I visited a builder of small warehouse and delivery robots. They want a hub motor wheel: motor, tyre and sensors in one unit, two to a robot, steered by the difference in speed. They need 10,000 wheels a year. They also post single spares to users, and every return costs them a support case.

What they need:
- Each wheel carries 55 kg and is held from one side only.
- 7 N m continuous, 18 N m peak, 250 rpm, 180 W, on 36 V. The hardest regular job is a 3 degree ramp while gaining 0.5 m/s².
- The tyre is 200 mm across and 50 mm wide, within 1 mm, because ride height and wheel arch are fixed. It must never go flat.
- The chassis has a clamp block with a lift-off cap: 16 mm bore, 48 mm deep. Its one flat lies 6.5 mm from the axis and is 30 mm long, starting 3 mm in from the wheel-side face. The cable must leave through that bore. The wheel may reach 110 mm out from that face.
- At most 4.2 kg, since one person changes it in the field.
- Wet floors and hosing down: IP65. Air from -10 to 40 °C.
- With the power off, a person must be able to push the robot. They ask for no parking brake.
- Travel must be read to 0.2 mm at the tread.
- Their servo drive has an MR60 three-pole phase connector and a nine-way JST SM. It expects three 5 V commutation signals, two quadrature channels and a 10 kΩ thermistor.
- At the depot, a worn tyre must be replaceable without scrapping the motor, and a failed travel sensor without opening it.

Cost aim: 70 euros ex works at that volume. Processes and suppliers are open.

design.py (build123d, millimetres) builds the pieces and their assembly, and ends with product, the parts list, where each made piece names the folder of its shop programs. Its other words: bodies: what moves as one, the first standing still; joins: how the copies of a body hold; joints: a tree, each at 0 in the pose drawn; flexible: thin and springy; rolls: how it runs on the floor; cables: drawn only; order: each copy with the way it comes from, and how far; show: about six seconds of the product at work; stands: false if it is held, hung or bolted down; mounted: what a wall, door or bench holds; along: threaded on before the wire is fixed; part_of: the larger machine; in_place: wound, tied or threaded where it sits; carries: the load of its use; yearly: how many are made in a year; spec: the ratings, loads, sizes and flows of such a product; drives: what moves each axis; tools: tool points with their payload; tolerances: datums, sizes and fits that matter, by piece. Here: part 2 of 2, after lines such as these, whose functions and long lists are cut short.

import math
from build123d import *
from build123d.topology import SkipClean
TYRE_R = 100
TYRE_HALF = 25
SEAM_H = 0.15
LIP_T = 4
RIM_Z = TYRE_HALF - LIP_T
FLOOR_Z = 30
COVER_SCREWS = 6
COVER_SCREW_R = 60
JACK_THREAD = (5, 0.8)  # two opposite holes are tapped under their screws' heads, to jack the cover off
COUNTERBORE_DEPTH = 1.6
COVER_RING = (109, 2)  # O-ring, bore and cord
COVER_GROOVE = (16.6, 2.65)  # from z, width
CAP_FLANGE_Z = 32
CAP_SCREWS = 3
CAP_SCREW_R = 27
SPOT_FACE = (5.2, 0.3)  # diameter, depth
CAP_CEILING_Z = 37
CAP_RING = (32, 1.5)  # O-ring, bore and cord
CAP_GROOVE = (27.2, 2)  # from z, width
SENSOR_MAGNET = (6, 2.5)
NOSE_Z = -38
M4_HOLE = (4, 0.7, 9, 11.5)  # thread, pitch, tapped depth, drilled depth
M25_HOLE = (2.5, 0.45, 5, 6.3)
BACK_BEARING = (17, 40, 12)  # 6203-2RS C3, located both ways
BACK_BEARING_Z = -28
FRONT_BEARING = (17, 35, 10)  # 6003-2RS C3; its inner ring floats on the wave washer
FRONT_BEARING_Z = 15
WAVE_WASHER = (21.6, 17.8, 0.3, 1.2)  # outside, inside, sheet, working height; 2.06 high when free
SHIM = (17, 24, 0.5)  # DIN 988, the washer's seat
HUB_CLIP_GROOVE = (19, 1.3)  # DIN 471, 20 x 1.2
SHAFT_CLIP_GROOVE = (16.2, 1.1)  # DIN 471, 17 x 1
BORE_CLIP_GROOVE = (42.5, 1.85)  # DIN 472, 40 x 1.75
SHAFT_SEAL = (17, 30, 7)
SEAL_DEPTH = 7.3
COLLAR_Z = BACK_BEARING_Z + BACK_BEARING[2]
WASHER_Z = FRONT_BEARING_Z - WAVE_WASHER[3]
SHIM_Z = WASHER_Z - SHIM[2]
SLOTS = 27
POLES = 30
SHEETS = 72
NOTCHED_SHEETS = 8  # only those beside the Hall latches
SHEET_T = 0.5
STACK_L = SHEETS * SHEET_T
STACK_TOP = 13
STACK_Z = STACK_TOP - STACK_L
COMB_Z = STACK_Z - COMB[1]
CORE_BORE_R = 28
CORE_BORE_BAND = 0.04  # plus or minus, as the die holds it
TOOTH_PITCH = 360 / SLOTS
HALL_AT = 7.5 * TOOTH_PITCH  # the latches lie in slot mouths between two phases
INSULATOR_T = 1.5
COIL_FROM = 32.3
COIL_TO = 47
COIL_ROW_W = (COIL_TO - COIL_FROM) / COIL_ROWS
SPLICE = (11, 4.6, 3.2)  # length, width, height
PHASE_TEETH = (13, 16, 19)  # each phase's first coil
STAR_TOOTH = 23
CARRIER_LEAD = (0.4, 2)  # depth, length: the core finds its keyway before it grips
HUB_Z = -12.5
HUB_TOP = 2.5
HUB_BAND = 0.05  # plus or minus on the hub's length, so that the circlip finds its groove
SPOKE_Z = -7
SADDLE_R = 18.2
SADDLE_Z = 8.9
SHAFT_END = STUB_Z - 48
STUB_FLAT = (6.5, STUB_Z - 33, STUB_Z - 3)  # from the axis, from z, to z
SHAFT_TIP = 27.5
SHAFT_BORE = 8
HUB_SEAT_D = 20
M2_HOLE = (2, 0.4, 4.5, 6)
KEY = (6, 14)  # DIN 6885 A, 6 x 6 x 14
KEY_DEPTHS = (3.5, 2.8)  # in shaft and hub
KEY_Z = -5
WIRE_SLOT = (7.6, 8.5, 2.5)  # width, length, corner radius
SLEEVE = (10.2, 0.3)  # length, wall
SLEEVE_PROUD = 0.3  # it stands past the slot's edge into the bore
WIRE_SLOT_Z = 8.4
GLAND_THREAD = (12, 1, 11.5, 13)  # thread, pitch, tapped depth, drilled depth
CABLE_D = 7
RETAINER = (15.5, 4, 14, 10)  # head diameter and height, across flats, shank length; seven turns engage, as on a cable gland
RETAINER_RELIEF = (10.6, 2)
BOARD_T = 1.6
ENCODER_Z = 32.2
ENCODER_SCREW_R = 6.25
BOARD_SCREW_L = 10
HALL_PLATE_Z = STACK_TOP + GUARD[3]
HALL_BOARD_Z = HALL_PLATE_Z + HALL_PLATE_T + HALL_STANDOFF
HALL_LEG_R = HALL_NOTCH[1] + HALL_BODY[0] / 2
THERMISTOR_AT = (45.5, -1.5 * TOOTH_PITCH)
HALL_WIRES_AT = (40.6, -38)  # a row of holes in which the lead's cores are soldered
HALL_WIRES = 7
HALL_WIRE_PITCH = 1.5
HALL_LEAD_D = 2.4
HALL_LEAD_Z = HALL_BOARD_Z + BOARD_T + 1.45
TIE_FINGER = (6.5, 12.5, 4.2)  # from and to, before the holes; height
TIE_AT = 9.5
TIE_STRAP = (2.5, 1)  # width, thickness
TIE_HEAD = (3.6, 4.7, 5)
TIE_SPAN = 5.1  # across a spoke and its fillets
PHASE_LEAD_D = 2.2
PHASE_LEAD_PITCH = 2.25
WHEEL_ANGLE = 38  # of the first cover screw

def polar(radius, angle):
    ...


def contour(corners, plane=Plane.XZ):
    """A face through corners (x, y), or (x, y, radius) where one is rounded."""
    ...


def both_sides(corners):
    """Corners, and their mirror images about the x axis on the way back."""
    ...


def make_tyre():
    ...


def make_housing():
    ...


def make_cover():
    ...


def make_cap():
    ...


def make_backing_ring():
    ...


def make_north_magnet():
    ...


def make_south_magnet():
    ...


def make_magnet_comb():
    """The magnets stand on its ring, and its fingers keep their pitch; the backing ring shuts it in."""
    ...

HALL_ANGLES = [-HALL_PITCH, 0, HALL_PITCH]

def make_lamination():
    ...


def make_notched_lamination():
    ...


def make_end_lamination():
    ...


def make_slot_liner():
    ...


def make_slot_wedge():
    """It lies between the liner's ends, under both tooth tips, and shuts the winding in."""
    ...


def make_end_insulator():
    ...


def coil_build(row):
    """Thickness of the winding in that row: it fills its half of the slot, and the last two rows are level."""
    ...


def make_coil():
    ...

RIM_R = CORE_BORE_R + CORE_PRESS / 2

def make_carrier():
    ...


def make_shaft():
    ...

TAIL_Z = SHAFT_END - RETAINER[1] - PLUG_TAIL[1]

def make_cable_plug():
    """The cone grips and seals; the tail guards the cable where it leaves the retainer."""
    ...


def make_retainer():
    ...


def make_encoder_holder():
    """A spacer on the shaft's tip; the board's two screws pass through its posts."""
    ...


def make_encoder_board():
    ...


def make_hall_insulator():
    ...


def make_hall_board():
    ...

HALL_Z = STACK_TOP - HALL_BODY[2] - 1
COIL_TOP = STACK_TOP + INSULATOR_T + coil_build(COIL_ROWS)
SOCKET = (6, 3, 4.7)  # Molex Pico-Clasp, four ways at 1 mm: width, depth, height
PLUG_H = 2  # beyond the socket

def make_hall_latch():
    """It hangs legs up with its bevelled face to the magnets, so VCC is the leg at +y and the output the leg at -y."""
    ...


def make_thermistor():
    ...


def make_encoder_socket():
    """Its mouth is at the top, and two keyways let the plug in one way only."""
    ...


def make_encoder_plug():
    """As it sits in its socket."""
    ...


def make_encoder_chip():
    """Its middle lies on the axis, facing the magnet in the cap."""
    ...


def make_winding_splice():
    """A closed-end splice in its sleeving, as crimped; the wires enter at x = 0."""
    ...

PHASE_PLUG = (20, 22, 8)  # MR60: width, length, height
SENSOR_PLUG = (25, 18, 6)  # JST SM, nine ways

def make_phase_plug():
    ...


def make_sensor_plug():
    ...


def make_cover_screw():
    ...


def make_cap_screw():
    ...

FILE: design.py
def make_board_screw():
    head_r, head_h = 1.9, 2
    with BuildPart() as screw:
        revolve(contour([(0, -BOARD_SCREW_L), (0.75, -BOARD_SCREW_L), (1, 0.25 - BOARD_SCREW_L), (1, 0), (head_r, 0), (head_r, head_h, 0.2), (0, head_h)]), Axis.Z)
        with BuildSketch(Plane.XY.offset(head_h)):
            RegularPolygon(0.75, 6, major_radius=False)
        extrude(amount=-1.1, mode=Mode.SUBTRACT)
    return screw.part


def bearing_ring(size, outer):
    """One ring of a sealed deep-groove bearing; the outer one carries the seals and the balls, which run in the inner one's groove."""
    bore, outside, width = size
    gap_r = (bore + 0.32 * (outside - bore)) / 2
    seat_r, far_r, edge = (outside / 2, gap_r + 0.25, -0.3) if outer else (bore / 2, gap_r, 0.3)
    pitch_r, ball_r = (bore + outside) / 4, 0.14 * (outside - bore)
    with BuildPart() as ring:
        revolve(contour([(far_r, 0), (seat_r + edge, 0), (seat_r, 0.3), (seat_r, width - 0.3), (seat_r + edge, width), (far_r, width)]), Axis.Z)
        with Locations((0, 0, width / 2)):
            Torus(pitch_r, ball_r if outer else ball_r + 0.02, mode=Mode.ADD if outer else Mode.SUBTRACT)
    return ring.part


def make_back_bearing_inner():
    return bearing_ring(BACK_BEARING, False)


def make_back_bearing_outer():
    return bearing_ring(BACK_BEARING, True)


def make_front_bearing_inner():
    return bearing_ring(FRONT_BEARING, False)


def make_front_bearing_outer():
    return bearing_ring(FRONT_BEARING, True)


def o_ring(bore, cord):
    with BuildPart() as ring:
        Torus((bore + cord) / 2, cord / 2)
    return ring.part


def make_cover_o_ring():
    return o_ring(*COVER_RING)


def make_cap_o_ring():
    return o_ring(*CAP_RING)


def make_encoder_magnet():
    with BuildPart() as magnet:
        Cylinder(SENSOR_MAGNET[0] / 2, SENSOR_MAGNET[1], align=(Align.CENTER, Align.CENTER, Align.MIN))
        chamfer(magnet.edges().filter_by(GeomType.CIRCLE), 0.15)
    return magnet.part


def make_wave_washer():
    outside, inside, sheet, high = WAVE_WASHER
    wave = (high - sheet) / 2
    rims = [Edge.make_spline([(*polar(d / 2, a), wave + polar(wave, 3 * a)[0]) for a in range(0, 360, 10)], periodic=True) for d in (inside, outside)]
    with BuildPart() as washer:
        extrude(Face.make_surface_from_curves(*rims), amount=sheet, dir=(0, 0, 1))
    return washer.part


def make_shim():
    bore, outside, thickness = SHIM
    with BuildPart() as shim:
        with BuildSketch():
            Circle(outside / 2)
            Circle(bore / 2 + 0.05, mode=Mode.SUBTRACT)
        extrude(amount=thickness)
    return shim.part


def make_cable_tie():
    """Drawn tight round the Hall lead and its finger, with the tail cut off."""
    top, half = HALL_LEAD_Z - HALL_PLATE_Z + HALL_LEAD_D / 2, HALL_LEAD_D / 2
    with BuildPart() as tie:
        with BuildSketch(Plane.XZ):
            add(contour([(-half - 1, -1, 1), (half + 1, -1, 1), (half + 1, top + 1, half + 0.9), (-half - 1, top + 1, half + 0.9)], Plane.XY))
            add(contour([(-half, 0), (half, 0), (half, top, half - 0.1), (-half, top, half - 0.1)], Plane.XY), mode=Mode.SUBTRACT)
        extrude(amount=TIE_STRAP[0] / 2, both=True)
        with Locations((-half - 0.1, 0, top / 2)):
            Box(*TIE_HEAD, align=(Align.MAX, Align.CENTER, Align.CENTER))
    return tie.part


def spoke_tie(bundle_w, lead_d):
    """Drawn tight round a spoke, its saddle and the leads on it, which it keeps off the cover's turning boss."""
    (width, thickness), side, top, bend = TIE_STRAP, TIE_SPAN / 2, SADDLE_Z + lead_d, lead_d / 2 - 0.1
    outside = [(SPOKE_Z - thickness, side + thickness, thickness), (HUB_TOP, side + thickness), (top + thickness, bundle_w / 2 + thickness, bend + thickness)]
    inside = [(SPOKE_Z, side), (HUB_TOP, side), (top, bundle_w / 2, bend)]
    with BuildPart() as tie:
        extrude(contour(both_sides(outside), Plane.ZX), width / 2, both=True)
        extrude(contour(both_sides(inside), Plane.ZX), width / 2, both=True, mode=Mode.SUBTRACT)
        with Locations((-side - 0.1, 0, (HUB_TOP + SADDLE_Z) / 2)):
            Box(*TIE_HEAD, align=(Align.MAX, Align.CENTER, Align.CENTER))
    return tie.part


def make_phase_lead_tie():
    return spoke_tie(2 * PHASE_LEAD_PITCH + PHASE_LEAD_D, PHASE_LEAD_D)


def make_hall_lead_tie():
    return spoke_tie(HALL_LEAD_D, HALL_LEAD_D)


def outside_circlip(groove, thickness, lug, back, eye, wide, gap):
    inner, across = groove[0] / 2, (gap + wide) / 2
    with BuildPart() as ring:
        with BuildSketch() as flat:
            with Locations((0, 0.2 * back)):
                Circle(inner + 0.8 * back)
            with Locations((-across, -0.6 * inner), (across, -0.6 * inner)):
                Rectangle(wide, inner + lug, align=(Align.CENTER, Align.MAX))
            Circle(inner + lug, mode=Mode.INTERSECT)
            Circle(inner, mode=Mode.SUBTRACT)
            Rectangle(gap, inner + 2 * lug, align=(Align.CENTER, Align.MAX), mode=Mode.SUBTRACT)
            fillet(flat.vertices(), 0.15 * back)
            down = math.sqrt((inner + lug - eye) ** 2 - across**2)
            with Locations((-across, -down), (across, -down)):
                Circle(eye / 2, mode=Mode.SUBTRACT)
        extrude(amount=thickness)
    return ring.part


def make_shaft_circlip():
    return outside_circlip(SHAFT_CLIP_GROOVE, 1, 3.8, 2.3, 1.7, 3.4, 3.3)


def make_hub_circlip():
    return outside_circlip(HUB_CLIP_GROOVE, 1.2, 4, 2.6, 2, 4, 3.6)


def make_bore_circlip():
    outer, lug, back, eye, gap = BORE_CLIP_GROOVE[0] / 2, 5.8, 3.9, 2.5, 7
    reach, across = outer - lug + eye, gap / 2 + eye
    turn = math.asin(across / reach)
    with BuildPart() as ring:
        with BuildSketch() as flat:
            Circle(outer + back)
            with Locations((0, -0.2 * back)):
                Circle(outer - 0.8 * back, mode=Mode.SUBTRACT)
            with Locations(Rot(0, 0, math.degrees(turn))), Locations((-gap / 4, -outer)):
                Rectangle(2 * eye + gap / 2, 2 * lug)
            mirror(about=Plane.YZ)
            Circle(outer, mode=Mode.INTERSECT)
            Rectangle(gap, 2 * outer, align=(Align.CENTER, Align.MAX), mode=Mode.SUBTRACT)
            fillet(flat.vertices(), 0.2 * back)
            with Locations(*[(side * across, -reach * math.cos(turn)) for side in (-1, 1)]):
                Circle(eye / 2, mode=Mode.SUBTRACT)
        extrude(amount=1.75)
    return ring.part


def make_shaft_seal():
    r, h, w = SHAFT_SEAL[0] / 2, (SHAFT_SEAL[1] - SHAFT_SEAL[0]) / 2, SHAFT_SEAL[2]
    case = [(0.93, 0), (1, 0.1), (1, 0.9), (0.93, 1), (0.76, 1), (0.72, 0.95), (0.72, 0.28)]
    lip = [(0.3, 0.28), (0.25, 0.42), (0.3, 0.56), (0.3, 0.76), (0.36, 0.8), (0.36, 0.88), (0.3, 0.95), (0.23, 0.95), (0, 0.72), (0.205, 0.28), (0.22, 0)]
    with BuildPart() as seal:
        with BuildSketch(Plane.XZ):
            with BuildLine():
                Polyline(*[(r + a * h, b * w) for a, b in case], *[(r + a * w, b * w) for a, b in lip], close=True)
            make_face()
            with Locations((r + 0.34 * w, 0.66 * w)):
                Circle(0.07 * w)  # garter spring
            Polygon(*[(r + a * w, b * w) for a, b in [(0.25, 0.02), (0.25, 0.2), (0, 0.1), (0, 0.04)]], align=None)  # dust lip
        revolve(axis=Axis.Z)
    return seal.part


def make_lead_sleeve():
    """Sleeving that takes the shape of the shaft's wire slot; its inner end is cut to the bore, and covers that edge all round."""
    with BuildPart() as sleeve:
        with BuildSketch(Plane.YZ.offset(0.5)):
            RectangleRounded(*WIRE_SLOT)
            offset(amount=-SLEEVE[1], mode=Mode.SUBTRACT)
        extrude(amount=SLEEVE[0])
        Cylinder(SHAFT_BORE / 2 - SLEEVE_PROUD, 2 * WIRE_SLOT[1], mode=Mode.SUBTRACT)
    return sleeve.part


def make_key():
    with BuildPart() as key:
        with BuildSketch():
            SlotOverall(KEY[1], KEY[0])
        extrude(amount=KEY[0])
        chamfer(key.edges().filter_by(Plane.XY), 0.3)
    return key.part


# ---------------------------------------------------------------- assembly

AXLE_Z = TYRE_R + SEAM_H
AXLE = Location((0, 0, AXLE_Z), (90, 0, 0))
WHEEL = AXLE * Rot(0, 0, WHEEL_ANGLE)
FIXED = AXLE * Rot(0, 0, 90)  # flat and key on top
HALL = FIXED * Rot(0, 0, HALL_AT)
HALL_ROW = HALL * Rot(0, 0, HALL_WIRES_AT[1]) * Pos(HALL_WIRES_AT[0], 0)
ENCODER_SOCKET = FIXED * Pos(0, 0, ENCODER_Z) * Rot(180, 0, 0)
PHASE_PLUG_AT = (-75, 95 - TAIL_Z, 0)
SENSOR_PLUG_AT = (-48, 95 - TAIL_Z, 0)
PLAIN_SHEETS = SHEETS - NOTCHED_SHEETS
SPLICE_R = COIL_TO - SPLICE[0]


def at(frame, z, angle=0, radius=0):
    return frame * Rot(0, 0, angle) * Pos(radius, 0, z)


if __name__ == "__main__":
    lamination, notched_lamination, insulator = make_lamination(), make_notched_lamination(), make_end_insulator()
    liner, wedge, coil, splice = make_slot_liner(), make_slot_wedge(), make_coil(), make_winding_splice()
    north_magnet, south_magnet = make_north_magnet(), make_south_magnet()
    cover_screw, cap_screw, board_screw, hall_latch, sleeve = make_cover_screw(), make_cap_screw(), make_board_screw(), make_hall_latch(), make_lead_sleeve()
    assembly = Compound(children=[
        FIXED * make_shaft(),  # Shaft-1
        at(FIXED, KEY_Z, 0, HUB_SEAT_D / 2 - KEY_DEPTHS[0]) * Rot(0, 90, 0) * make_key(),  # Key-1
        FIXED * make_carrier(),  # Stator carrier-1
        at(FIXED, HUB_TOP) * make_hub_circlip(),  # Hub circlip-1
        *[at(FIXED, WIRE_SLOT_Z, angle) * sleeve for angle in (0, 180)],  # Lead sleeve
        *[at(FIXED, STACK_Z + k * SHEET_T) * lamination for k in range(PLAIN_SHEETS)],  # Lamination
        *[at(FIXED, STACK_Z + k * SHEET_T) * notched_lamination for k in range(PLAIN_SHEETS, SHEETS - 1)],  # Notched lamination
        at(FIXED, STACK_TOP - SHEET_T) * make_end_lamination(),  # End lamination-1
        at(FIXED, STACK_TOP) * insulator,  # End insulator-1
        at(FIXED, STACK_Z) * Rot(180, 0, 0) * insulator,  # End insulator-2
        *[at(FIXED, STACK_Z - INSULATOR_T, (k + 0.5) * TOOTH_PITCH) * liner for k in range(SLOTS)],  # Slot liner
        *[at(FIXED, STACK_Z + STACK_L / 2, k * TOOTH_PITCH) * coil for k in range(SLOTS)],  # Coil
        *[at(FIXED, STACK_Z - INSULATOR_T, (k + 0.5) * TOOTH_PITCH) * wedge for k in range(SLOTS)],  # Slot wedge
        *[at(FIXED, COIL_TOP, tooth * TOOTH_PITCH, SPLICE_R) * splice for tooth in (*PHASE_TEETH, STAR_TOOTH)],  # Winding splice
        at(HALL, HALL_PLATE_Z) * make_hall_insulator(),  # Hall insulator-1
        at(HALL, HALL_BOARD_Z) * make_hall_board(),  # Hall board-1
        *[at(HALL, HALL_Z, angle, HALL_LEG_R) * hall_latch for angle in HALL_ANGLES],  # Hall latch
        at(HALL, COIL_TOP, THERMISTOR_AT[1], THERMISTOR_AT[0]) * make_thermistor(),  # Thermistor-1
        HALL_ROW * Pos(0, -TIE_AT, HALL_PLATE_Z) * make_cable_tie(),  # Cable tie-1
        at(FIXED, 0, 180, SADDLE_R) * Rot(0, 0, -90) * make_phase_lead_tie(),  # Phase lead tie-1
        at(FIXED, 0, 0, SADDLE_R) * Rot(0, 0, -90) * make_hall_lead_tie(),  # Hall lead tie-1
        FIXED * make_encoder_holder(),  # Encoder holder-1
        at(FIXED, ENCODER_Z) * make_encoder_board(),  # Encoder board-1
        ENCODER_SOCKET * make_encoder_socket(),  # Encoder socket-1
        ENCODER_SOCKET * make_encoder_plug(),  # Encoder plug-1
        at(FIXED, ENCODER_Z + BOARD_T) * make_encoder_chip(),  # Encoder chip-1
        *[at(FIXED, ENCODER_Z + BOARD_T, angle, ENCODER_SCREW_R) * board_screw for angle in (90, 270)],  # Board screw
        at(FIXED, BACK_BEARING_Z) * make_back_bearing_inner(),  # Back bearing inner ring-1
        at(FIXED, FRONT_BEARING_Z) * make_front_bearing_inner(),  # Front bearing inner ring-1
        at(FIXED, SHIM_Z) * make_shim(),  # Shim-1
        at(FIXED, WASHER_Z) * make_wave_washer(),  # Wave washer-1
        at(FIXED, BACK_BEARING_Z - 1) * make_shaft_circlip(),  # Shaft circlip-1
        FIXED * make_cable_plug(),  # Cable plug-1
        at(FIXED, SHAFT_END) * make_retainer(),  # Plug retainer-1
        Pos(PHASE_PLUG_AT) * make_phase_plug(),  # Phase connector-1
        Pos(SENSOR_PLUG_AT) * make_sensor_plug(),  # Sensor connector-1
        WHEEL * make_housing(),  # Housing-1
        at(WHEEL, STACK_Z) * make_backing_ring(),  # Backing ring-1
        at(WHEEL, COMB_Z) * make_magnet_comb(),  # Magnet comb-1
        *[at(WHEEL, STACK_Z, k * 360 / POLES) * north_magnet for k in range(0, POLES, 2)],  # North magnet
        *[at(WHEEL, STACK_Z, k * 360 / POLES) * south_magnet for k in range(1, POLES, 2)],  # South magnet
        at(WHEEL, BACK_BEARING_Z) * make_back_bearing_outer(),  # Back bearing outer ring-1
        at(WHEEL, COLLAR_Z) * make_bore_circlip(),  # Bore circlip-1
        at(WHEEL, NOSE_Z + SEAL_DEPTH - SHAFT_SEAL[2]) * make_shaft_seal(),  # Shaft seal-1
        WHEEL * make_tyre(),  # Tyre-1
        WHEEL * make_cover(),  # Cover-1
        at(WHEEL, COVER_GROOVE[0] + COVER_GROOVE[1] / 2) * make_cover_o_ring(),  # Cover O-ring-1
        *[at(WHEEL, TYRE_HALF - COUNTERBORE_DEPTH, k * 360 / COVER_SCREWS, COVER_SCREW_R) * cover_screw for k in range(COVER_SCREWS)],  # Cover screw
        at(WHEEL, FRONT_BEARING_Z) * make_front_bearing_outer(),  # Front bearing outer ring-1
        WHEEL * make_cap(),  # Cap-1
        at(WHEEL, CAP_GROOVE[0] + CAP_GROOVE[1] / 2) * make_cap_o_ring(),  # Cap O-ring-1
        at(WHEEL, CAP_CEILING_Z) * make_encoder_magnet(),  # Encoder magnet-1
        *[at(WHEEL, CAP_FLANGE_Z - SPOT_FACE[1], k * 360 / CAP_SCREWS, CAP_SCREW_R) * cap_screw for k in range(CAP_SCREWS)],  # Cap screw
    ])


def copies(name, count):
    return [f"{name}-{k + 1}" for k in range(count)]


def fixed(x, y, z, way=None):
    """A cable's point, and its direction, given about the shaft: x is up, z runs toward the cap."""
    return ["stator", [-y, -z, AXLE_Z + x], *([[-way[1], -way[2], way[0]]] if way else [])]


def about(radius, angle, z, out=0, round_=0, along=0):
    """The same by radius and angle; the direction points outward, round the shaft and along it."""
    (x, y), (u, v) = polar(radius, angle), polar(1, angle)
    return fixed(x, y, z, (out * u - round_ * v, out * v + round_ * u, along))


def tapped(hole, radius, count, z, first=0):
    places = [polar(radius, first + k * 360 / count) for k in range(count)]
    return [{"male": False, "d": hole[0], "pitch": hole[1], "from": [*place, z], "to": [*place, z - hole[2]]} for place in places]


def put(*names, side=(0, -1, 0), travel=60):
    return {"put": list(names), "from": list(side), "travel": travel}


BACK, UP = (0, 1, 0), (0, 0, 1)
GRIPPED_SHEETS = SHEETS - round(CARRIER_LEAD[1] / SHEET_T)
CORE = [*copies("Lamination", PLAIN_SHEETS), *copies("Notched lamination", NOTCHED_SHEETS - 1), "End lamination-1"]
LINERS, WEDGES, COILS = copies("Slot liner", SLOTS), copies("Slot wedge", SLOTS), copies("Coil", SLOTS)
NORTH_MAGNETS, SOUTH_MAGNETS = copies("North magnet", POLES // 2), copies("South magnet", POLES // 2)
MAGNETS = NORTH_MAGNETS + SOUTH_MAGNETS
SPLICES, LATCHES = copies("Winding splice", len(PHASE_TEETH) + 1), copies("Hall latch", len(HALL_ANGLES))
SPLIT_Z = -45  # where the sheath ends inside the shaft
FORK = (-60, 61 - TAIL_Z, 8)  # and outside
ALONG, AWAY = (0, 0, 1), [0, 1, 0]
SPLICE_Z = COIL_TOP + SPLICE[2] / 2


def on(frame, x, y, z, way):
    """A cable's point and direction in that frame."""
    return ["stator", list((frame * Pos(x, y, z)).position), list((frame * Pos(way)).position - frame.position)]


def on_tooth(tooth, x, y, z, way):
    return on(at(FIXED, 0, tooth * TOOTH_PITCH), x, y, z, way)


# Each phase lead's way from its tie over the carrier's rim: radius, angle, z and direction
PHASE_WAYS = [[(24.5, 174, 13.8, 0.45, 0, 0.9)],
              [(24.2, 181.5, 13.2, 0.55, 0.2, 0.8), (29.8, 201.5, 18.2, 0, 1, 0.05)],
              [(24.2, 187.5, 12.9, 0.6, 0.2, 0.75), (27.7, 210.5, 17.7, -0.05, 0.9, -0.35), (27.1, 227.5, 16.8, 0, 1, 0.05), (27.5, 236.5, 17.2, 0.2, 0.95, 0.1)]]


def phase_lead(side, colour):
    """From the sheath's end, round the middle of the lower slot's sleeve, through the tie and over the winding posts into its splice."""
    y, z, tooth = -PHASE_LEAD_PITCH * side, SADDLE_Z + PHASE_LEAD_D / 2, PHASE_TEETH[side + 1]
    return {"d": PHASE_LEAD_D, "finish": colour, "through": [
        fixed(-0.9, y, SPLIT_Z, ALONG), fixed(-0.9, y, 3.3, ALONG), fixed(-7.6, y, z, (-1, 0, 0)), fixed(-SADDLE_R, y, z, (-1, 0, 0)),
        *[about(*point) for point in PHASE_WAYS[side + 1]],
        on_tooth(tooth, SPLICE_R, -0.6, SPLICE_Z, (1, 0, 0)), on_tooth(tooth, SPLICE_R + 6, -0.6, SPLICE_Z, (1, 0, 0))]}


def coil_end(tooth, splice, aside):
    """Sleeved winding wire from a coil's first row to the splice on that tooth or on another."""
    way = (splice > tooth) - (splice < tooth)
    start = [about(COIL_FROM + 0.7, k * TOOTH_PITCH, COIL_TOP - 0.6, 0, way) for k in range(tooth, splice - way, way)] if way else [
        on_tooth(tooth, COIL_FROM, aside, COIL_TOP - 0.7, (1, 0, 1))]
    bend = [on_tooth(splice, SPLICE_R - 3.4, aside - 5 * way, SPLICE_Z - 0.5, (0.15, way, 0.35))] if way else []
    return {"d": 1.2, "finish": "copper", "through": [
        *start, *bend, on_tooth(splice, SPLICE_R + 1, aside, SPLICE_Z, (1, 0, 0)), on_tooth(splice, SPLICE_R + 6, aside, SPLICE_Z, (1, 0, 0))]}


def phase_tail(side, colour):
    x, y, _ = PHASE_PLUG_AT
    return {"d": PHASE_LEAD_D, "finish": colour, "through": [["stator", [FORK[0] - 1.3, FORK[1], FORK[2] + PHASE_LEAD_PITCH * side], AWAY], ["stator", [x + 6 * side, y, PHASE_PLUG[2] / 2], AWAY]]}


def coil_link(row, first, last):
    """Winding wire that lies on the back coil heads, from one tooth to another."""
    radius, z = COIL_FROM + (row + 0.5) * COIL_ROW_W, STACK_Z - INSULATOR_T - coil_build(row + 1) - 0.6
    return {"d": 1.2, "finish": "copper", "through": [about(radius, k * TOOTH_PITCH, z, 0, 1) for k in range(first, last + 1)]}


def hall_core(pin, colour):
    """One of seven cores, from the end of the tied lead into its hole in the board."""
    step = pin - (HALL_WIRES - 1) / 2
    x, top = step * HALL_WIRE_PITCH, HALL_BOARD_Z + BOARD_T
    start = polar(0.75 * bool(step), (180, 240, 120, 0, 60, 300, 0)[pin])
    return {"d": 0.7, "finish": colour, "through": [
        on(HALL_ROW, start[0], -TIE_AT + 1.5, HALL_LEAD_Z + start[1], (0, 1, 0)), on(HALL_ROW, 0.7 * x, -2.6, top + 2.4, (0.14 * x, 1, 0)),
        on(HALL_ROW, x, 0, top, (0, 0, -1)), on(HALL_ROW, x, 0, HALL_BOARD_Z, (0, 0, -1))]}


def encoder_core(pin, colour):
    """One of four cores; a loop in the upper slot lets the board come out 20 mm to be unplugged."""
    y, out, back, bend = -0.5 - 0.75 * pin, WIRE_SLOT_Z - 2.3, WIRE_SLOT_Z + 2.3, 2.6
    return {"d": 0.7, "finish": colour, "through": [
        fixed(1, y, SPLIT_Z, ALONG), fixed(1, y, out - bend, ALONG), fixed(1 + bend, y, out, (1, 0, 0)), fixed(12, y, out, (1, 0, 0)), fixed(14.3, y, WIRE_SLOT_Z, ALONG),
        fixed(12, y, back, (-1, 0, 0)), fixed(1 + bend, y, back, (-1, 0, 0)), fixed(1, y, back + bend, ALONG),
        on(ENCODER_SOCKET, pin - 1.5, 0, SOCKET[2] + PLUG_H, (0, 0, -1))]}


product = {
    "name": "Servo hub motor wheel 200 x 50",
    "yearly": 10000,
    "part_of": "mobile robot",
    "stands": False,
    "mounted": ["Shaft-1"],
    "pieces": {
        # The tyre's outside is drawn as it is once stretched on the rim; only its bore is drawn free
        "Tyre": {"folder": "tyre", "material": "rubber NR", "finish": "#38383a rubber"},
        "Cover": {"folder": "cover", "material": "aluminium A380", "finish": "#2c2c2e paint",
                  "threads": [*tapped(M25_HOLE, CAP_SCREW_R, CAP_SCREWS, FLOOR_Z), *tapped((*JACK_THREAD, LIP_T - COUNTERBORE_DEPTH), COVER_SCREW_R, 2, TYRE_HALF - COUNTERBORE_DEPTH)]},
        "Cap": {"folder": "cap", "material": "aluminium 6061-T6", "finish": "#202022 anodised"},
        "Housing": {"folder": "housing", "material": "aluminium A380", "finish": "#2c2c2e paint", "threads": tapped(M4_HOLE, COVER_SCREW_R, COVER_SCREWS, RIM_Z)},
        "Backing ring": {"folder": "backing_ring", "material": "mild steel S235", "finish": "zinc steel"},
        "Magnet comb": {"folder": "magnet_comb", "material": "PA6-GF30", "finish": "black plastic"},
        "Lamination": {"folder": "lamination", "material": "electrical steel M400-50A", "finish": "grey steel"},
        "Notched lamination": {"folder": "notched_lamination", "material": "electrical steel M400-50A", "finish": "grey steel"},
        "End lamination": {"folder": "end_lamination", "material": "electrical steel M400-50A", "finish": "grey steel"},
        "Stator carrier": {"folder": "carrier", "material": "aluminium A380", "finish": "aluminium"},
        "End insulator": {"folder": "end_insulator", "material": "PA6-GF30", "finish": "ivory plastic"},
        "Shaft": {"folder": "shaft", "material": "alloy steel 42CrMo4", "finish": "blackened steel",
                  "threads": [{"male": False, "d": GLAND_THREAD[0], "pitch": GLAND_THREAD[1], "from": [0, 0, SHAFT_END], "to": [0, 0, SHAFT_END + GLAND_THREAD[2]]},
                              *tapped(M2_HOLE, ENCODER_SCREW_R, 2, SHAFT_TIP, 90)]},
        "Cable plug": {"folder": "cable_plug", "material": "rubber NBR", "finish": "black rubber"},
        "Plug retainer": {"folder": "retainer", "material": "free-cutting steel 11SMnPb30", "finish": "zinc steel",
                          "threads": [{"male": True, "d": GLAND_THREAD[0], "pitch": GLAND_THREAD[1], "from": [0, 0, RETAINER_RELIEF[1]], "to": [0, 0, RETAINER[3]]}]},
        "Encoder holder": {"folder": "encoder_holder", "material": "PA6-GF30", "finish": "black plastic"},
        "Encoder board": {"folder": "encoder_board", "material": "FR4", "finish": "green"},
        "Hall insulator": {"folder": "hall_insulator", "material": "PA6-GF30", "finish": "ivory plastic"},
        "Hall board": {"folder": "hall_board", "material": "FR4", "finish": "green"},
        # Only the wire is bought: the maker winds the coils, and each is drawn as one body
        "Coil": {"bought": "enamelled copper wire 3 x 0.63 mm, class H, 15 turns wound on the tooth", "material": "copper", "finish": "copper", "grams": 12.2},
        "Slot liner": {"bought": "DMD slot insulation 0.2 mm, class F, cut and creased", "material": "PET", "finish": "white plastic", "grams": 0.3},
        "Slot wedge": {"bought": "DMD slot wedge strip 6 x 0.3 mm, class F, cut to 39", "material": "PET", "finish": "white plastic", "grams": 0.1},
        "Winding splice": {"bought": "closed-end crimp splice for 2 to 4 mm2, tinned copper, 30 A, in class H sleeving", "material": "copper", "finish": "white plastic", "grams": 0.5},
        "Lead sleeve": {"bought": "silicone glass-fibre sleeving 8 x 0.3, class H, cut to 10", "material": "silicone", "finish": "white rubber", "grams": 0.1},
        "North magnet": {"bought": "neodymium arc magnet N38SH, R53 x R50 x 10.8 deg x 36, north pole on the inner face, end marked red", "material": "neodymium", "finish": "nickel", "grams": 7.8},
        "South magnet": {"bought": "neodymium arc magnet N38SH, R53 x R50 x 10.8 deg x 36, south pole on the inner face, unmarked", "material": "neodymium", "finish": "nickel", "grams": 7.8},
        "Encoder magnet": {"bought": "neodymium disc magnet 6 x 2.5, poled across its diameter", "material": "neodymium", "finish": "nickel", "grams": 0.5},
        "Hall latch": {"bought": "Hall latch sensor A1220LUA, TO-92 flat, 5 V 3 mA, 150 C", "material": "epoxy", "finish": "black plastic", "grams": 0.1},
        "Thermistor": {"bought": "NTC thermistor 10k, 200 C, radial leads", "material": "glass", "finish": "#8a3b12 plastic", "grams": 0.1},
        "Encoder socket": {"bought": "Molex Pico-Clasp 501331-0407 socket, 4 ways, 1 A, 105 C", "material": "PA6", "finish": "ivory plastic", "grams": 0.1},
        "Encoder plug": {"bought": "Molex Pico-Clasp 501330-0400 plug, 4 ways, 1 A, 105 C", "material": "PA6", "finish": "white plastic", "grams": 0.1},
        "Encoder chip": {"bought": "magnetic encoder chip MT6701CT, SOP-8, 5 V, set to 1024 pulses a turn", "material": "epoxy", "finish": "black plastic", "grams": 0.1},
        "Phase connector": {"bought": "MR60 keyed plug, 3 poles, 30 A", "material": "PA6", "finish": "yellow plastic", "grams": 6},
        "Sensor connector": {"bought": "JST SM keyed plug, 9 ways, 3 A", "material": "PA6", "finish": "black plastic", "grams": 3},
        "Back bearing inner ring": {"bought": "BEARING 6203"},
        "Back bearing outer ring": {"bought": "BEARING 6203"},
        "Front bearing inner ring": {"bought": "BEARING 6003"},
        "Front bearing outer ring": {"bought": "BEARING 6003"},
        "Wave washer": {"bought": "wave spring washer for bearing 608, 21.6 x 17.8 x 0.3, 30 N", "material": "spring steel", "finish": "bright steel", "grams": 0.3, "flexible": True},
        "Shim": {"bought": "shim ring 17 x 24 x 0.5, steel, DIN 988", "material": "spring steel", "finish": "bright steel", "grams": 0.9},
        "Hub circlip": {"bought": "shaft circlip DIN 471 20 x 1.2, groove 19 x 1.3", "material": "spring steel", "finish": "blackened spring steel", "grams": 1.3},
        "Cable tie": {"bought": "cable tie 2.5 x 100, heat-stabilised nylon, 80 N", "material": "PA6", "finish": "black plastic", "grams": 0.2, "flexible": True},
        "Phase lead tie": {"bought": "cable tie 2.5 x 100, nylon PA46 for 150 C, 80 N, round three leads", "material": "PA6", "finish": "grey plastic", "grams": 0.2, "flexible": True},
        "Hall lead tie": {"bought": "cable tie 2.5 x 100, nylon PA46 for 150 C, 80 N, round one lead", "material": "PA6", "finish": "grey plastic", "grams": 0.2, "flexible": True},
        "Shaft circlip": {"bought": "shaft circlip DIN 471 17 x 1, groove 16.2 x 1.1", "material": "spring steel", "finish": "blackened spring steel", "grams": 0.8},
        "Bore circlip": {"bought": "bore circlip DIN 472 40 x 1.75, groove 42.5 x 1.85", "material": "spring steel", "finish": "blackened spring steel", "grams": 5},
        "Shaft seal": {"bought": "rotary shaft seal 17 x 30 x 7, type AS, nbr", "material": "rubber", "finish": "black rubber", "grams": 7.4},
        "Key": {"bought": "parallel key DIN6885 A 6 x 6 x 14, steel C45", "material": "steel C45", "finish": "bright steel", "grams": 3.6},
        "Cover O-ring": {"bought": "ORING 109x2"},
        "Cap O-ring": {"bought": "ORING 32x1.5"},
        # Cover and cap screws are the six-lobe versions of these heads (T15 and T8)
        "Cover screw": {"bought": "ISO7380 M4x10", "finish": "nickel"},
        "Cap screw": {"bought": "ISO4762 M2.5x6", "finish": "nickel"},
        "Board screw": {"bought": "ISO4762 M2x10", "finish": "stainless steel"},
    },
    "bodies": {
        "stator": ["Shaft-1"],
        "wheel": ["Housing-1", "Backing ring-1", "Magnet comb-1", *MAGNETS, "Back bearing outer ring-1", "Bore circlip-1", "Shaft seal-1", "Tyre-1", "Cover-1", "Cover O-ring-1",
                  *copies("Cover screw", COVER_SCREWS), "Front bearing outer ring-1", "Cap-1", "Cap O-ring-1", "Encoder magnet-1", *copies("Cap screw", CAP_SCREWS)],
    },

    # Every screw and the plug retainer are set with medium threadlocker, which is listed as no join
    "joins": [
        ["Stator carrier-1", "Shaft-1", "press"],
        ["Key-1", "Shaft-1", "press"],
        ["Hub circlip-1", "Shaft-1", "snap"],
        # Every sheet is interlocked with the next in the die; that is listed only for those over the rim's lead-in
        *[[sheet, "Stator carrier-1", "press"] for sheet in CORE[:GRIPPED_SHEETS]],
        *[[CORE[k - 1], CORE[k], "press"] for k in range(GRIPPED_SHEETS, SHEETS)],
        *[[coil, liner, "glue"] for coil, liner in zip(COILS, LINERS)],  # impregnating varnish
        *[[wedge, liner, "glue"] for wedge, liner in zip(WEDGES, LINERS)],
        *[[coil, end, "glue"] for coil in COILS for end in copies("End insulator", 2)],
        *[[splice, COILS[tooth], "glue"] for splice, tooth in zip(SPLICES, (*PHASE_TEETH, STAR_TOOTH))],  # bedded in silicone on the coil heads
        *[[sleeve, "Shaft-1", "glue"] for sleeve in copies("Lead sleeve", 2)],
        ["Hall insulator-1", "End insulator-1", "glue"],
        ["Hall board-1", "Hall insulator-1", "glue"],
        *[[latch, "Hall board-1", "solder"] for latch in LATCHES],
        *[[latch, WEDGES[int((HALL_AT + angle) / TOOTH_PITCH)], "glue"] for latch, angle in zip(LATCHES, HALL_ANGLES)],  # bedded on the wedges, in the notched slot mouths
        ["Thermistor-1", "Hall board-1", "solder"],
        ["Thermistor-1", "Coil-7", "glue"],
        ["Cable tie-1", "Hall insulator-1", "tie"],
        ["Phase lead tie-1", "Stator carrier-1", "tie"],
        ["Hall lead tie-1", "Stator carrier-1", "tie"],
        ["Encoder socket-1", "Encoder board-1", "solder"],
        ["Encoder chip-1", "Encoder board-1", "solder"],
        ["Encoder plug-1", "Encoder socket-1", "press"],  # it holds by its friction lock
        ["Shaft circlip-1", "Shaft-1", "snap"],
        ["Backing ring-1", "Housing-1", "press"],  # over its knurl, with retaining compound
        *[[piece, "Backing ring-1", "glue"] for piece in ("Magnet comb-1", *MAGNETS)],
        ["Back bearing outer ring-1", "Housing-1", "press"],  # both outer rings with retaining compound
        ["Bore circlip-1", "Housing-1", "snap"],
        ["Shaft seal-1", "Housing-1", "press"],  # its rubber case is sold oversize and drawn as seated
        ["Tyre-1", "Housing-1", "press"],  # stretched on, keyed by six ribs and shut in by the two lips
        ["Front bearing outer ring-1", "Cover-1", "press"],
        ["Encoder magnet-1", "Cap-1", "glue"],
    ],
    "tolerances": {
        **{sheet: {"features": [{"at": [-CORE_BORE_R, 0, SHEET_T / 2], "size": [-CORE_BORE_BAND, CORE_BORE_BAND]}]} for sheet in ("Lamination", "Notched lamination", "End lamination")},
        "Stator carrier": {"datums": [[0, HUB_SEAT_D / 2 + 1, HUB_TOP], [-RIM_R, 0, STACK_Z + STACK_L / 2]],
                           "features": [{"at": [-RIM_R, 0, STACK_Z + STACK_L / 2], "size": "js7"}, {"at": [0, HUB_SEAT_D / 2 + 1, HUB_Z], "place": HUB_BAND}]},
    },
    "joints": [{"name": "spin", "type": "hinge", "on": "stator", "moves": "wheel", "at": [0, 0, AXLE_Z], "axis": [0, 1, 0]}],
    # 9 coils of 15 turns a phase, 0.25 ohm, give 1.03 N m per ampere when warm; at 250 rpm the back EMF peaks at 23 V between lines.
    # The coils are flyer-wound: 90 wires a slot, whose copper fills 45 % of the 63 mm2 inside liner and wedge.
    # With 55 kg, rated torque gives 70 N at the floor: 11 N to roll, 30 N for a 3 degree slope and 29 N to speed up at 0.5 m/s2.
    # It then loses about 50 W, which leave by air gap, finned side walls and shaft: 0.66 W/K at 250 rpm and 0.53 W/K at a crawl.
    # In 25 C air the winding settles at 102 to 118 C; the drive cuts the current back at 130 C, under the latches' 150 C and the liners' 155 C.
    "drives": [{"joint": "spin", "by": ["Coil-1", "North magnet-1"], "rated": 7, "peak": 18, "speed": 1500, "brake": False}],
    "tools": [{"on": "Shaft-1", "at": [0, -(STUB_FLAT[1] + STUB_FLAT[2]) / 2, AXLE_Z], "payload_kg": 55}],
    "carries": [{"on": ["Tyre-1"], "newtons": 540, "way": [0, 0, 1]}],
    # Supply: the robot's servo drive, on a 36 V battery behind a fuse and the contactor that the stop button opens.
    # 36 V phases, 7 A rated and 18 A peak: phase connector, three 1.5 mm2 PTFE cores, a splice and nine coils each, star splice.
    # 5 V from the drive, 30 mA: sensor connector, 0.08 mm2 cores, Hall board and encoder board; their supply cores share two of its nine ways.
    # Hall latches A, B, C and the thermistor's two leads: seven-core PTFE lead, soldered into the Hall board, sensor connector, the drive's Hall and temperature inputs.
    # Encoder A and B, 1024 pulses a turn: encoder plug, two of its four cores, the drive's encoder input. The drive brakes electrically.
    # The outer sheath is filled, so no water creeps along it; the signal cores outside it and the Hall lead are each drawn as one
    "cables": [
        {"d": CABLE_D, "finish": "black rubber", "through": [
            fixed(0, 0, SPLIT_Z, (0, 0, -1)), fixed(0, 0, TAIL_Z - 1, (0, 0, -1)),
            ["stator", [FORK[0] / 4, 30 - TAIL_Z, 77], [-0.55, 0.03, -0.84]], ["stator", [3 * FORK[0] / 4, 32 - TAIL_Z, 31], [-0.55, 0.03, -0.84]], ["stator", list(FORK), AWAY]]},
        *[part(side, colour) for side, colour in zip((-1, 0, 1), ("yellow plastic", "green plastic", "blue plastic")) for part in (phase_lead, phase_tail)],
        {"d": 3.2, "finish": "grey plastic", "through": [
            ["stator", [FORK[0] + 1.7, FORK[1], FORK[2]], AWAY], ["stator", [*SENSOR_PLUG_AT[:2], SENSOR_PLUG[2] / 2], AWAY]]},
        {"d": HALL_LEAD_D, "finish": "grey plastic", "through": [
            fixed(1.75, 1.4, SPLIT_Z, ALONG), fixed(1.75, 1.4, 3, ALONG), fixed(9, 1.4, 10.25, (1, 0, 0)), fixed(10.7, 1.4, 10.25, (1, 0, 0)), fixed(SADDLE_R, 0, SADDLE_Z + HALL_LEAD_D / 2, (1, 0, 0)),
            about(24.8, 0.5, 14.2, 0.45, 0.05, 0.9), about(30.5, 2, 18.3, 1, 0.15, 0.15), about(40.8, 24.5, 22.2, 0.2, 0.95, 0.15),
            on(HALL_ROW, 0, -TIE_FINGER[1], HALL_LEAD_Z, (0, 1, 0)), on(HALL_ROW, 0, -TIE_AT + 1.5, HALL_LEAD_Z, (0, 1, 0))]},
        *[hall_core(pin, f"{colour} plastic") for pin, colour in enumerate(("black", "blue", "green", "grey", "orange", "yellow", "red"))],
        *[encoder_core(pin, f"{colour} plastic") for pin, colour in enumerate(("red", "black", "white", "orange"))],
        *[coil_link(1 + 2 * phase, tooth - first, tooth - first + 7) for phase, tooth in enumerate(PHASE_TEETH) for first in (9, 18)],
        *[coil_end(tooth, tooth, 1.15) for tooth in PHASE_TEETH],
        *[coil_end(STAR_TOOTH + 3 * side, STAR_TOOTH, 1.2 * side) for side in (-1, 0, 1)],  # star point
    ],
    "order": [
        put("Shaft-1"),
        put("Key-1", side=UP, travel=15),
        {"group": "stator", "steps": [
            put("Stator carrier-1"),
            {"group": "core", "steps": [put(sheet, travel=5) for sheet in CORE]},  # it leaves the die as one stack
            put("@core", travel=45),
            put("End insulator-1", travel=15),
            put("End insulator-2", side=BACK, travel=15),
            put(*LINERS, travel=50),
            *[{"put": [coil], "in_place": "wound"} for coil in COILS],
            put(*WEDGES, travel=50),
            put(SPLICES[-1], travel=10),
            put("Hall insulator-1", travel=15),
            {"group": "Hall sensors", "steps": [
                put("Hall board-1"),
                put(*LATCHES, "Thermistor-1", side=BACK, travel=15)]},
            put("@Hall sensors", travel=25)]},
        put("@stator"),
        put("Hub circlip-1", travel=35),
        put("Lead sleeve-1", side=UP, travel=10),
        put("Lead sleeve-2", side=(0, 0, -1), travel=10),
        # The cable comes tested, with its contacts crimped on and its outer housings off, so that bearing, seal and gland pass over it.
        # It is threaded in from the stub here; the phases are spliced, and the Hall cores soldered.
        put(*SPLICES[:-1], travel=10),
        *[{"put": [tie], "in_place": "tied"} for tie in ("Cable tie-1", "Phase lead tie-1", "Hall lead tie-1")],
        {"group": "rotor", "steps": [
            put("Housing-1"),
            put("Tyre-1"),  # warm and soaped, on the bare housing
            put("Magnet comb-1", travel=55),
            put("Backing ring-1", travel=55),
            put(*NORTH_MAGNETS, travel=55),  # in every second gap of the comb
            put(*SOUTH_MAGNETS, travel=55),
            put("Back bearing outer ring-1", "Back bearing inner ring-1"),
            put("Bore circlip-1", travel=50)]},
        put("@rotor", side=BACK, travel=135),  # on a guided press, which holds it against the magnets' pull until the cover is on
        put("Shaft circlip-1", side=BACK, travel=80),
        put("Shaft seal-1", side=BACK, travel=80),
        put("Shim-1", travel=25),
        put("Wave washer-1", travel=25),
        {"group": "cover", "steps": [put("Cover-1"), put("Front bearing outer ring-1", "Front bearing inner ring-1", side=BACK, travel=20), put("Cover O-ring-1", side=BACK, travel=15)]},
        put("@cover", travel=30),
        put(*copies("Cover screw", COVER_SCREWS), travel=30),
        put("Encoder holder-1", travel=25),
        {"group": "encoder", "steps": [put("Encoder board-1"), put("Encoder chip-1", travel=10), put("Encoder socket-1", side=BACK, travel=10), put("Encoder plug-1", side=BACK, travel=10)]},
        put("@encoder", travel=25),
        put(*copies("Board screw", 2), travel=20),
        {"group": "cap", "steps": [put("Cap-1"), put("Encoder magnet-1", side=BACK, travel=20), put("Cap O-ring-1", side=BACK, travel=10)]},
        put("@cap", travel=25),
        put(*copies("Cap screw", CAP_SCREWS), travel=20),
        put("Cable plug-1", side=BACK, travel=35),
        put("Plug retainer-1", side=BACK, travel=25),
        put("Phase connector-1", "Sensor connector-1", side=BACK, travel=30),
    ],
    "rolls": {"along": [1, 0, 0], "wheels": [["spin", "Tyre-1"]], "driven_by": "spin"},
    "show": [{"move": {"spin": 330}, "seconds": 2.5}, {"move": {"spin": 360}, "seconds": 1}, {"move": {"spin": 0}, "seconds": 2.5}],
    "spec": {"grams": 3700, "size": [200, None, 200], "volts": 36, "watts": 180, "ip": 65,
             "loads": [{"joint": "spin", "newton_metres": 18}]},
}
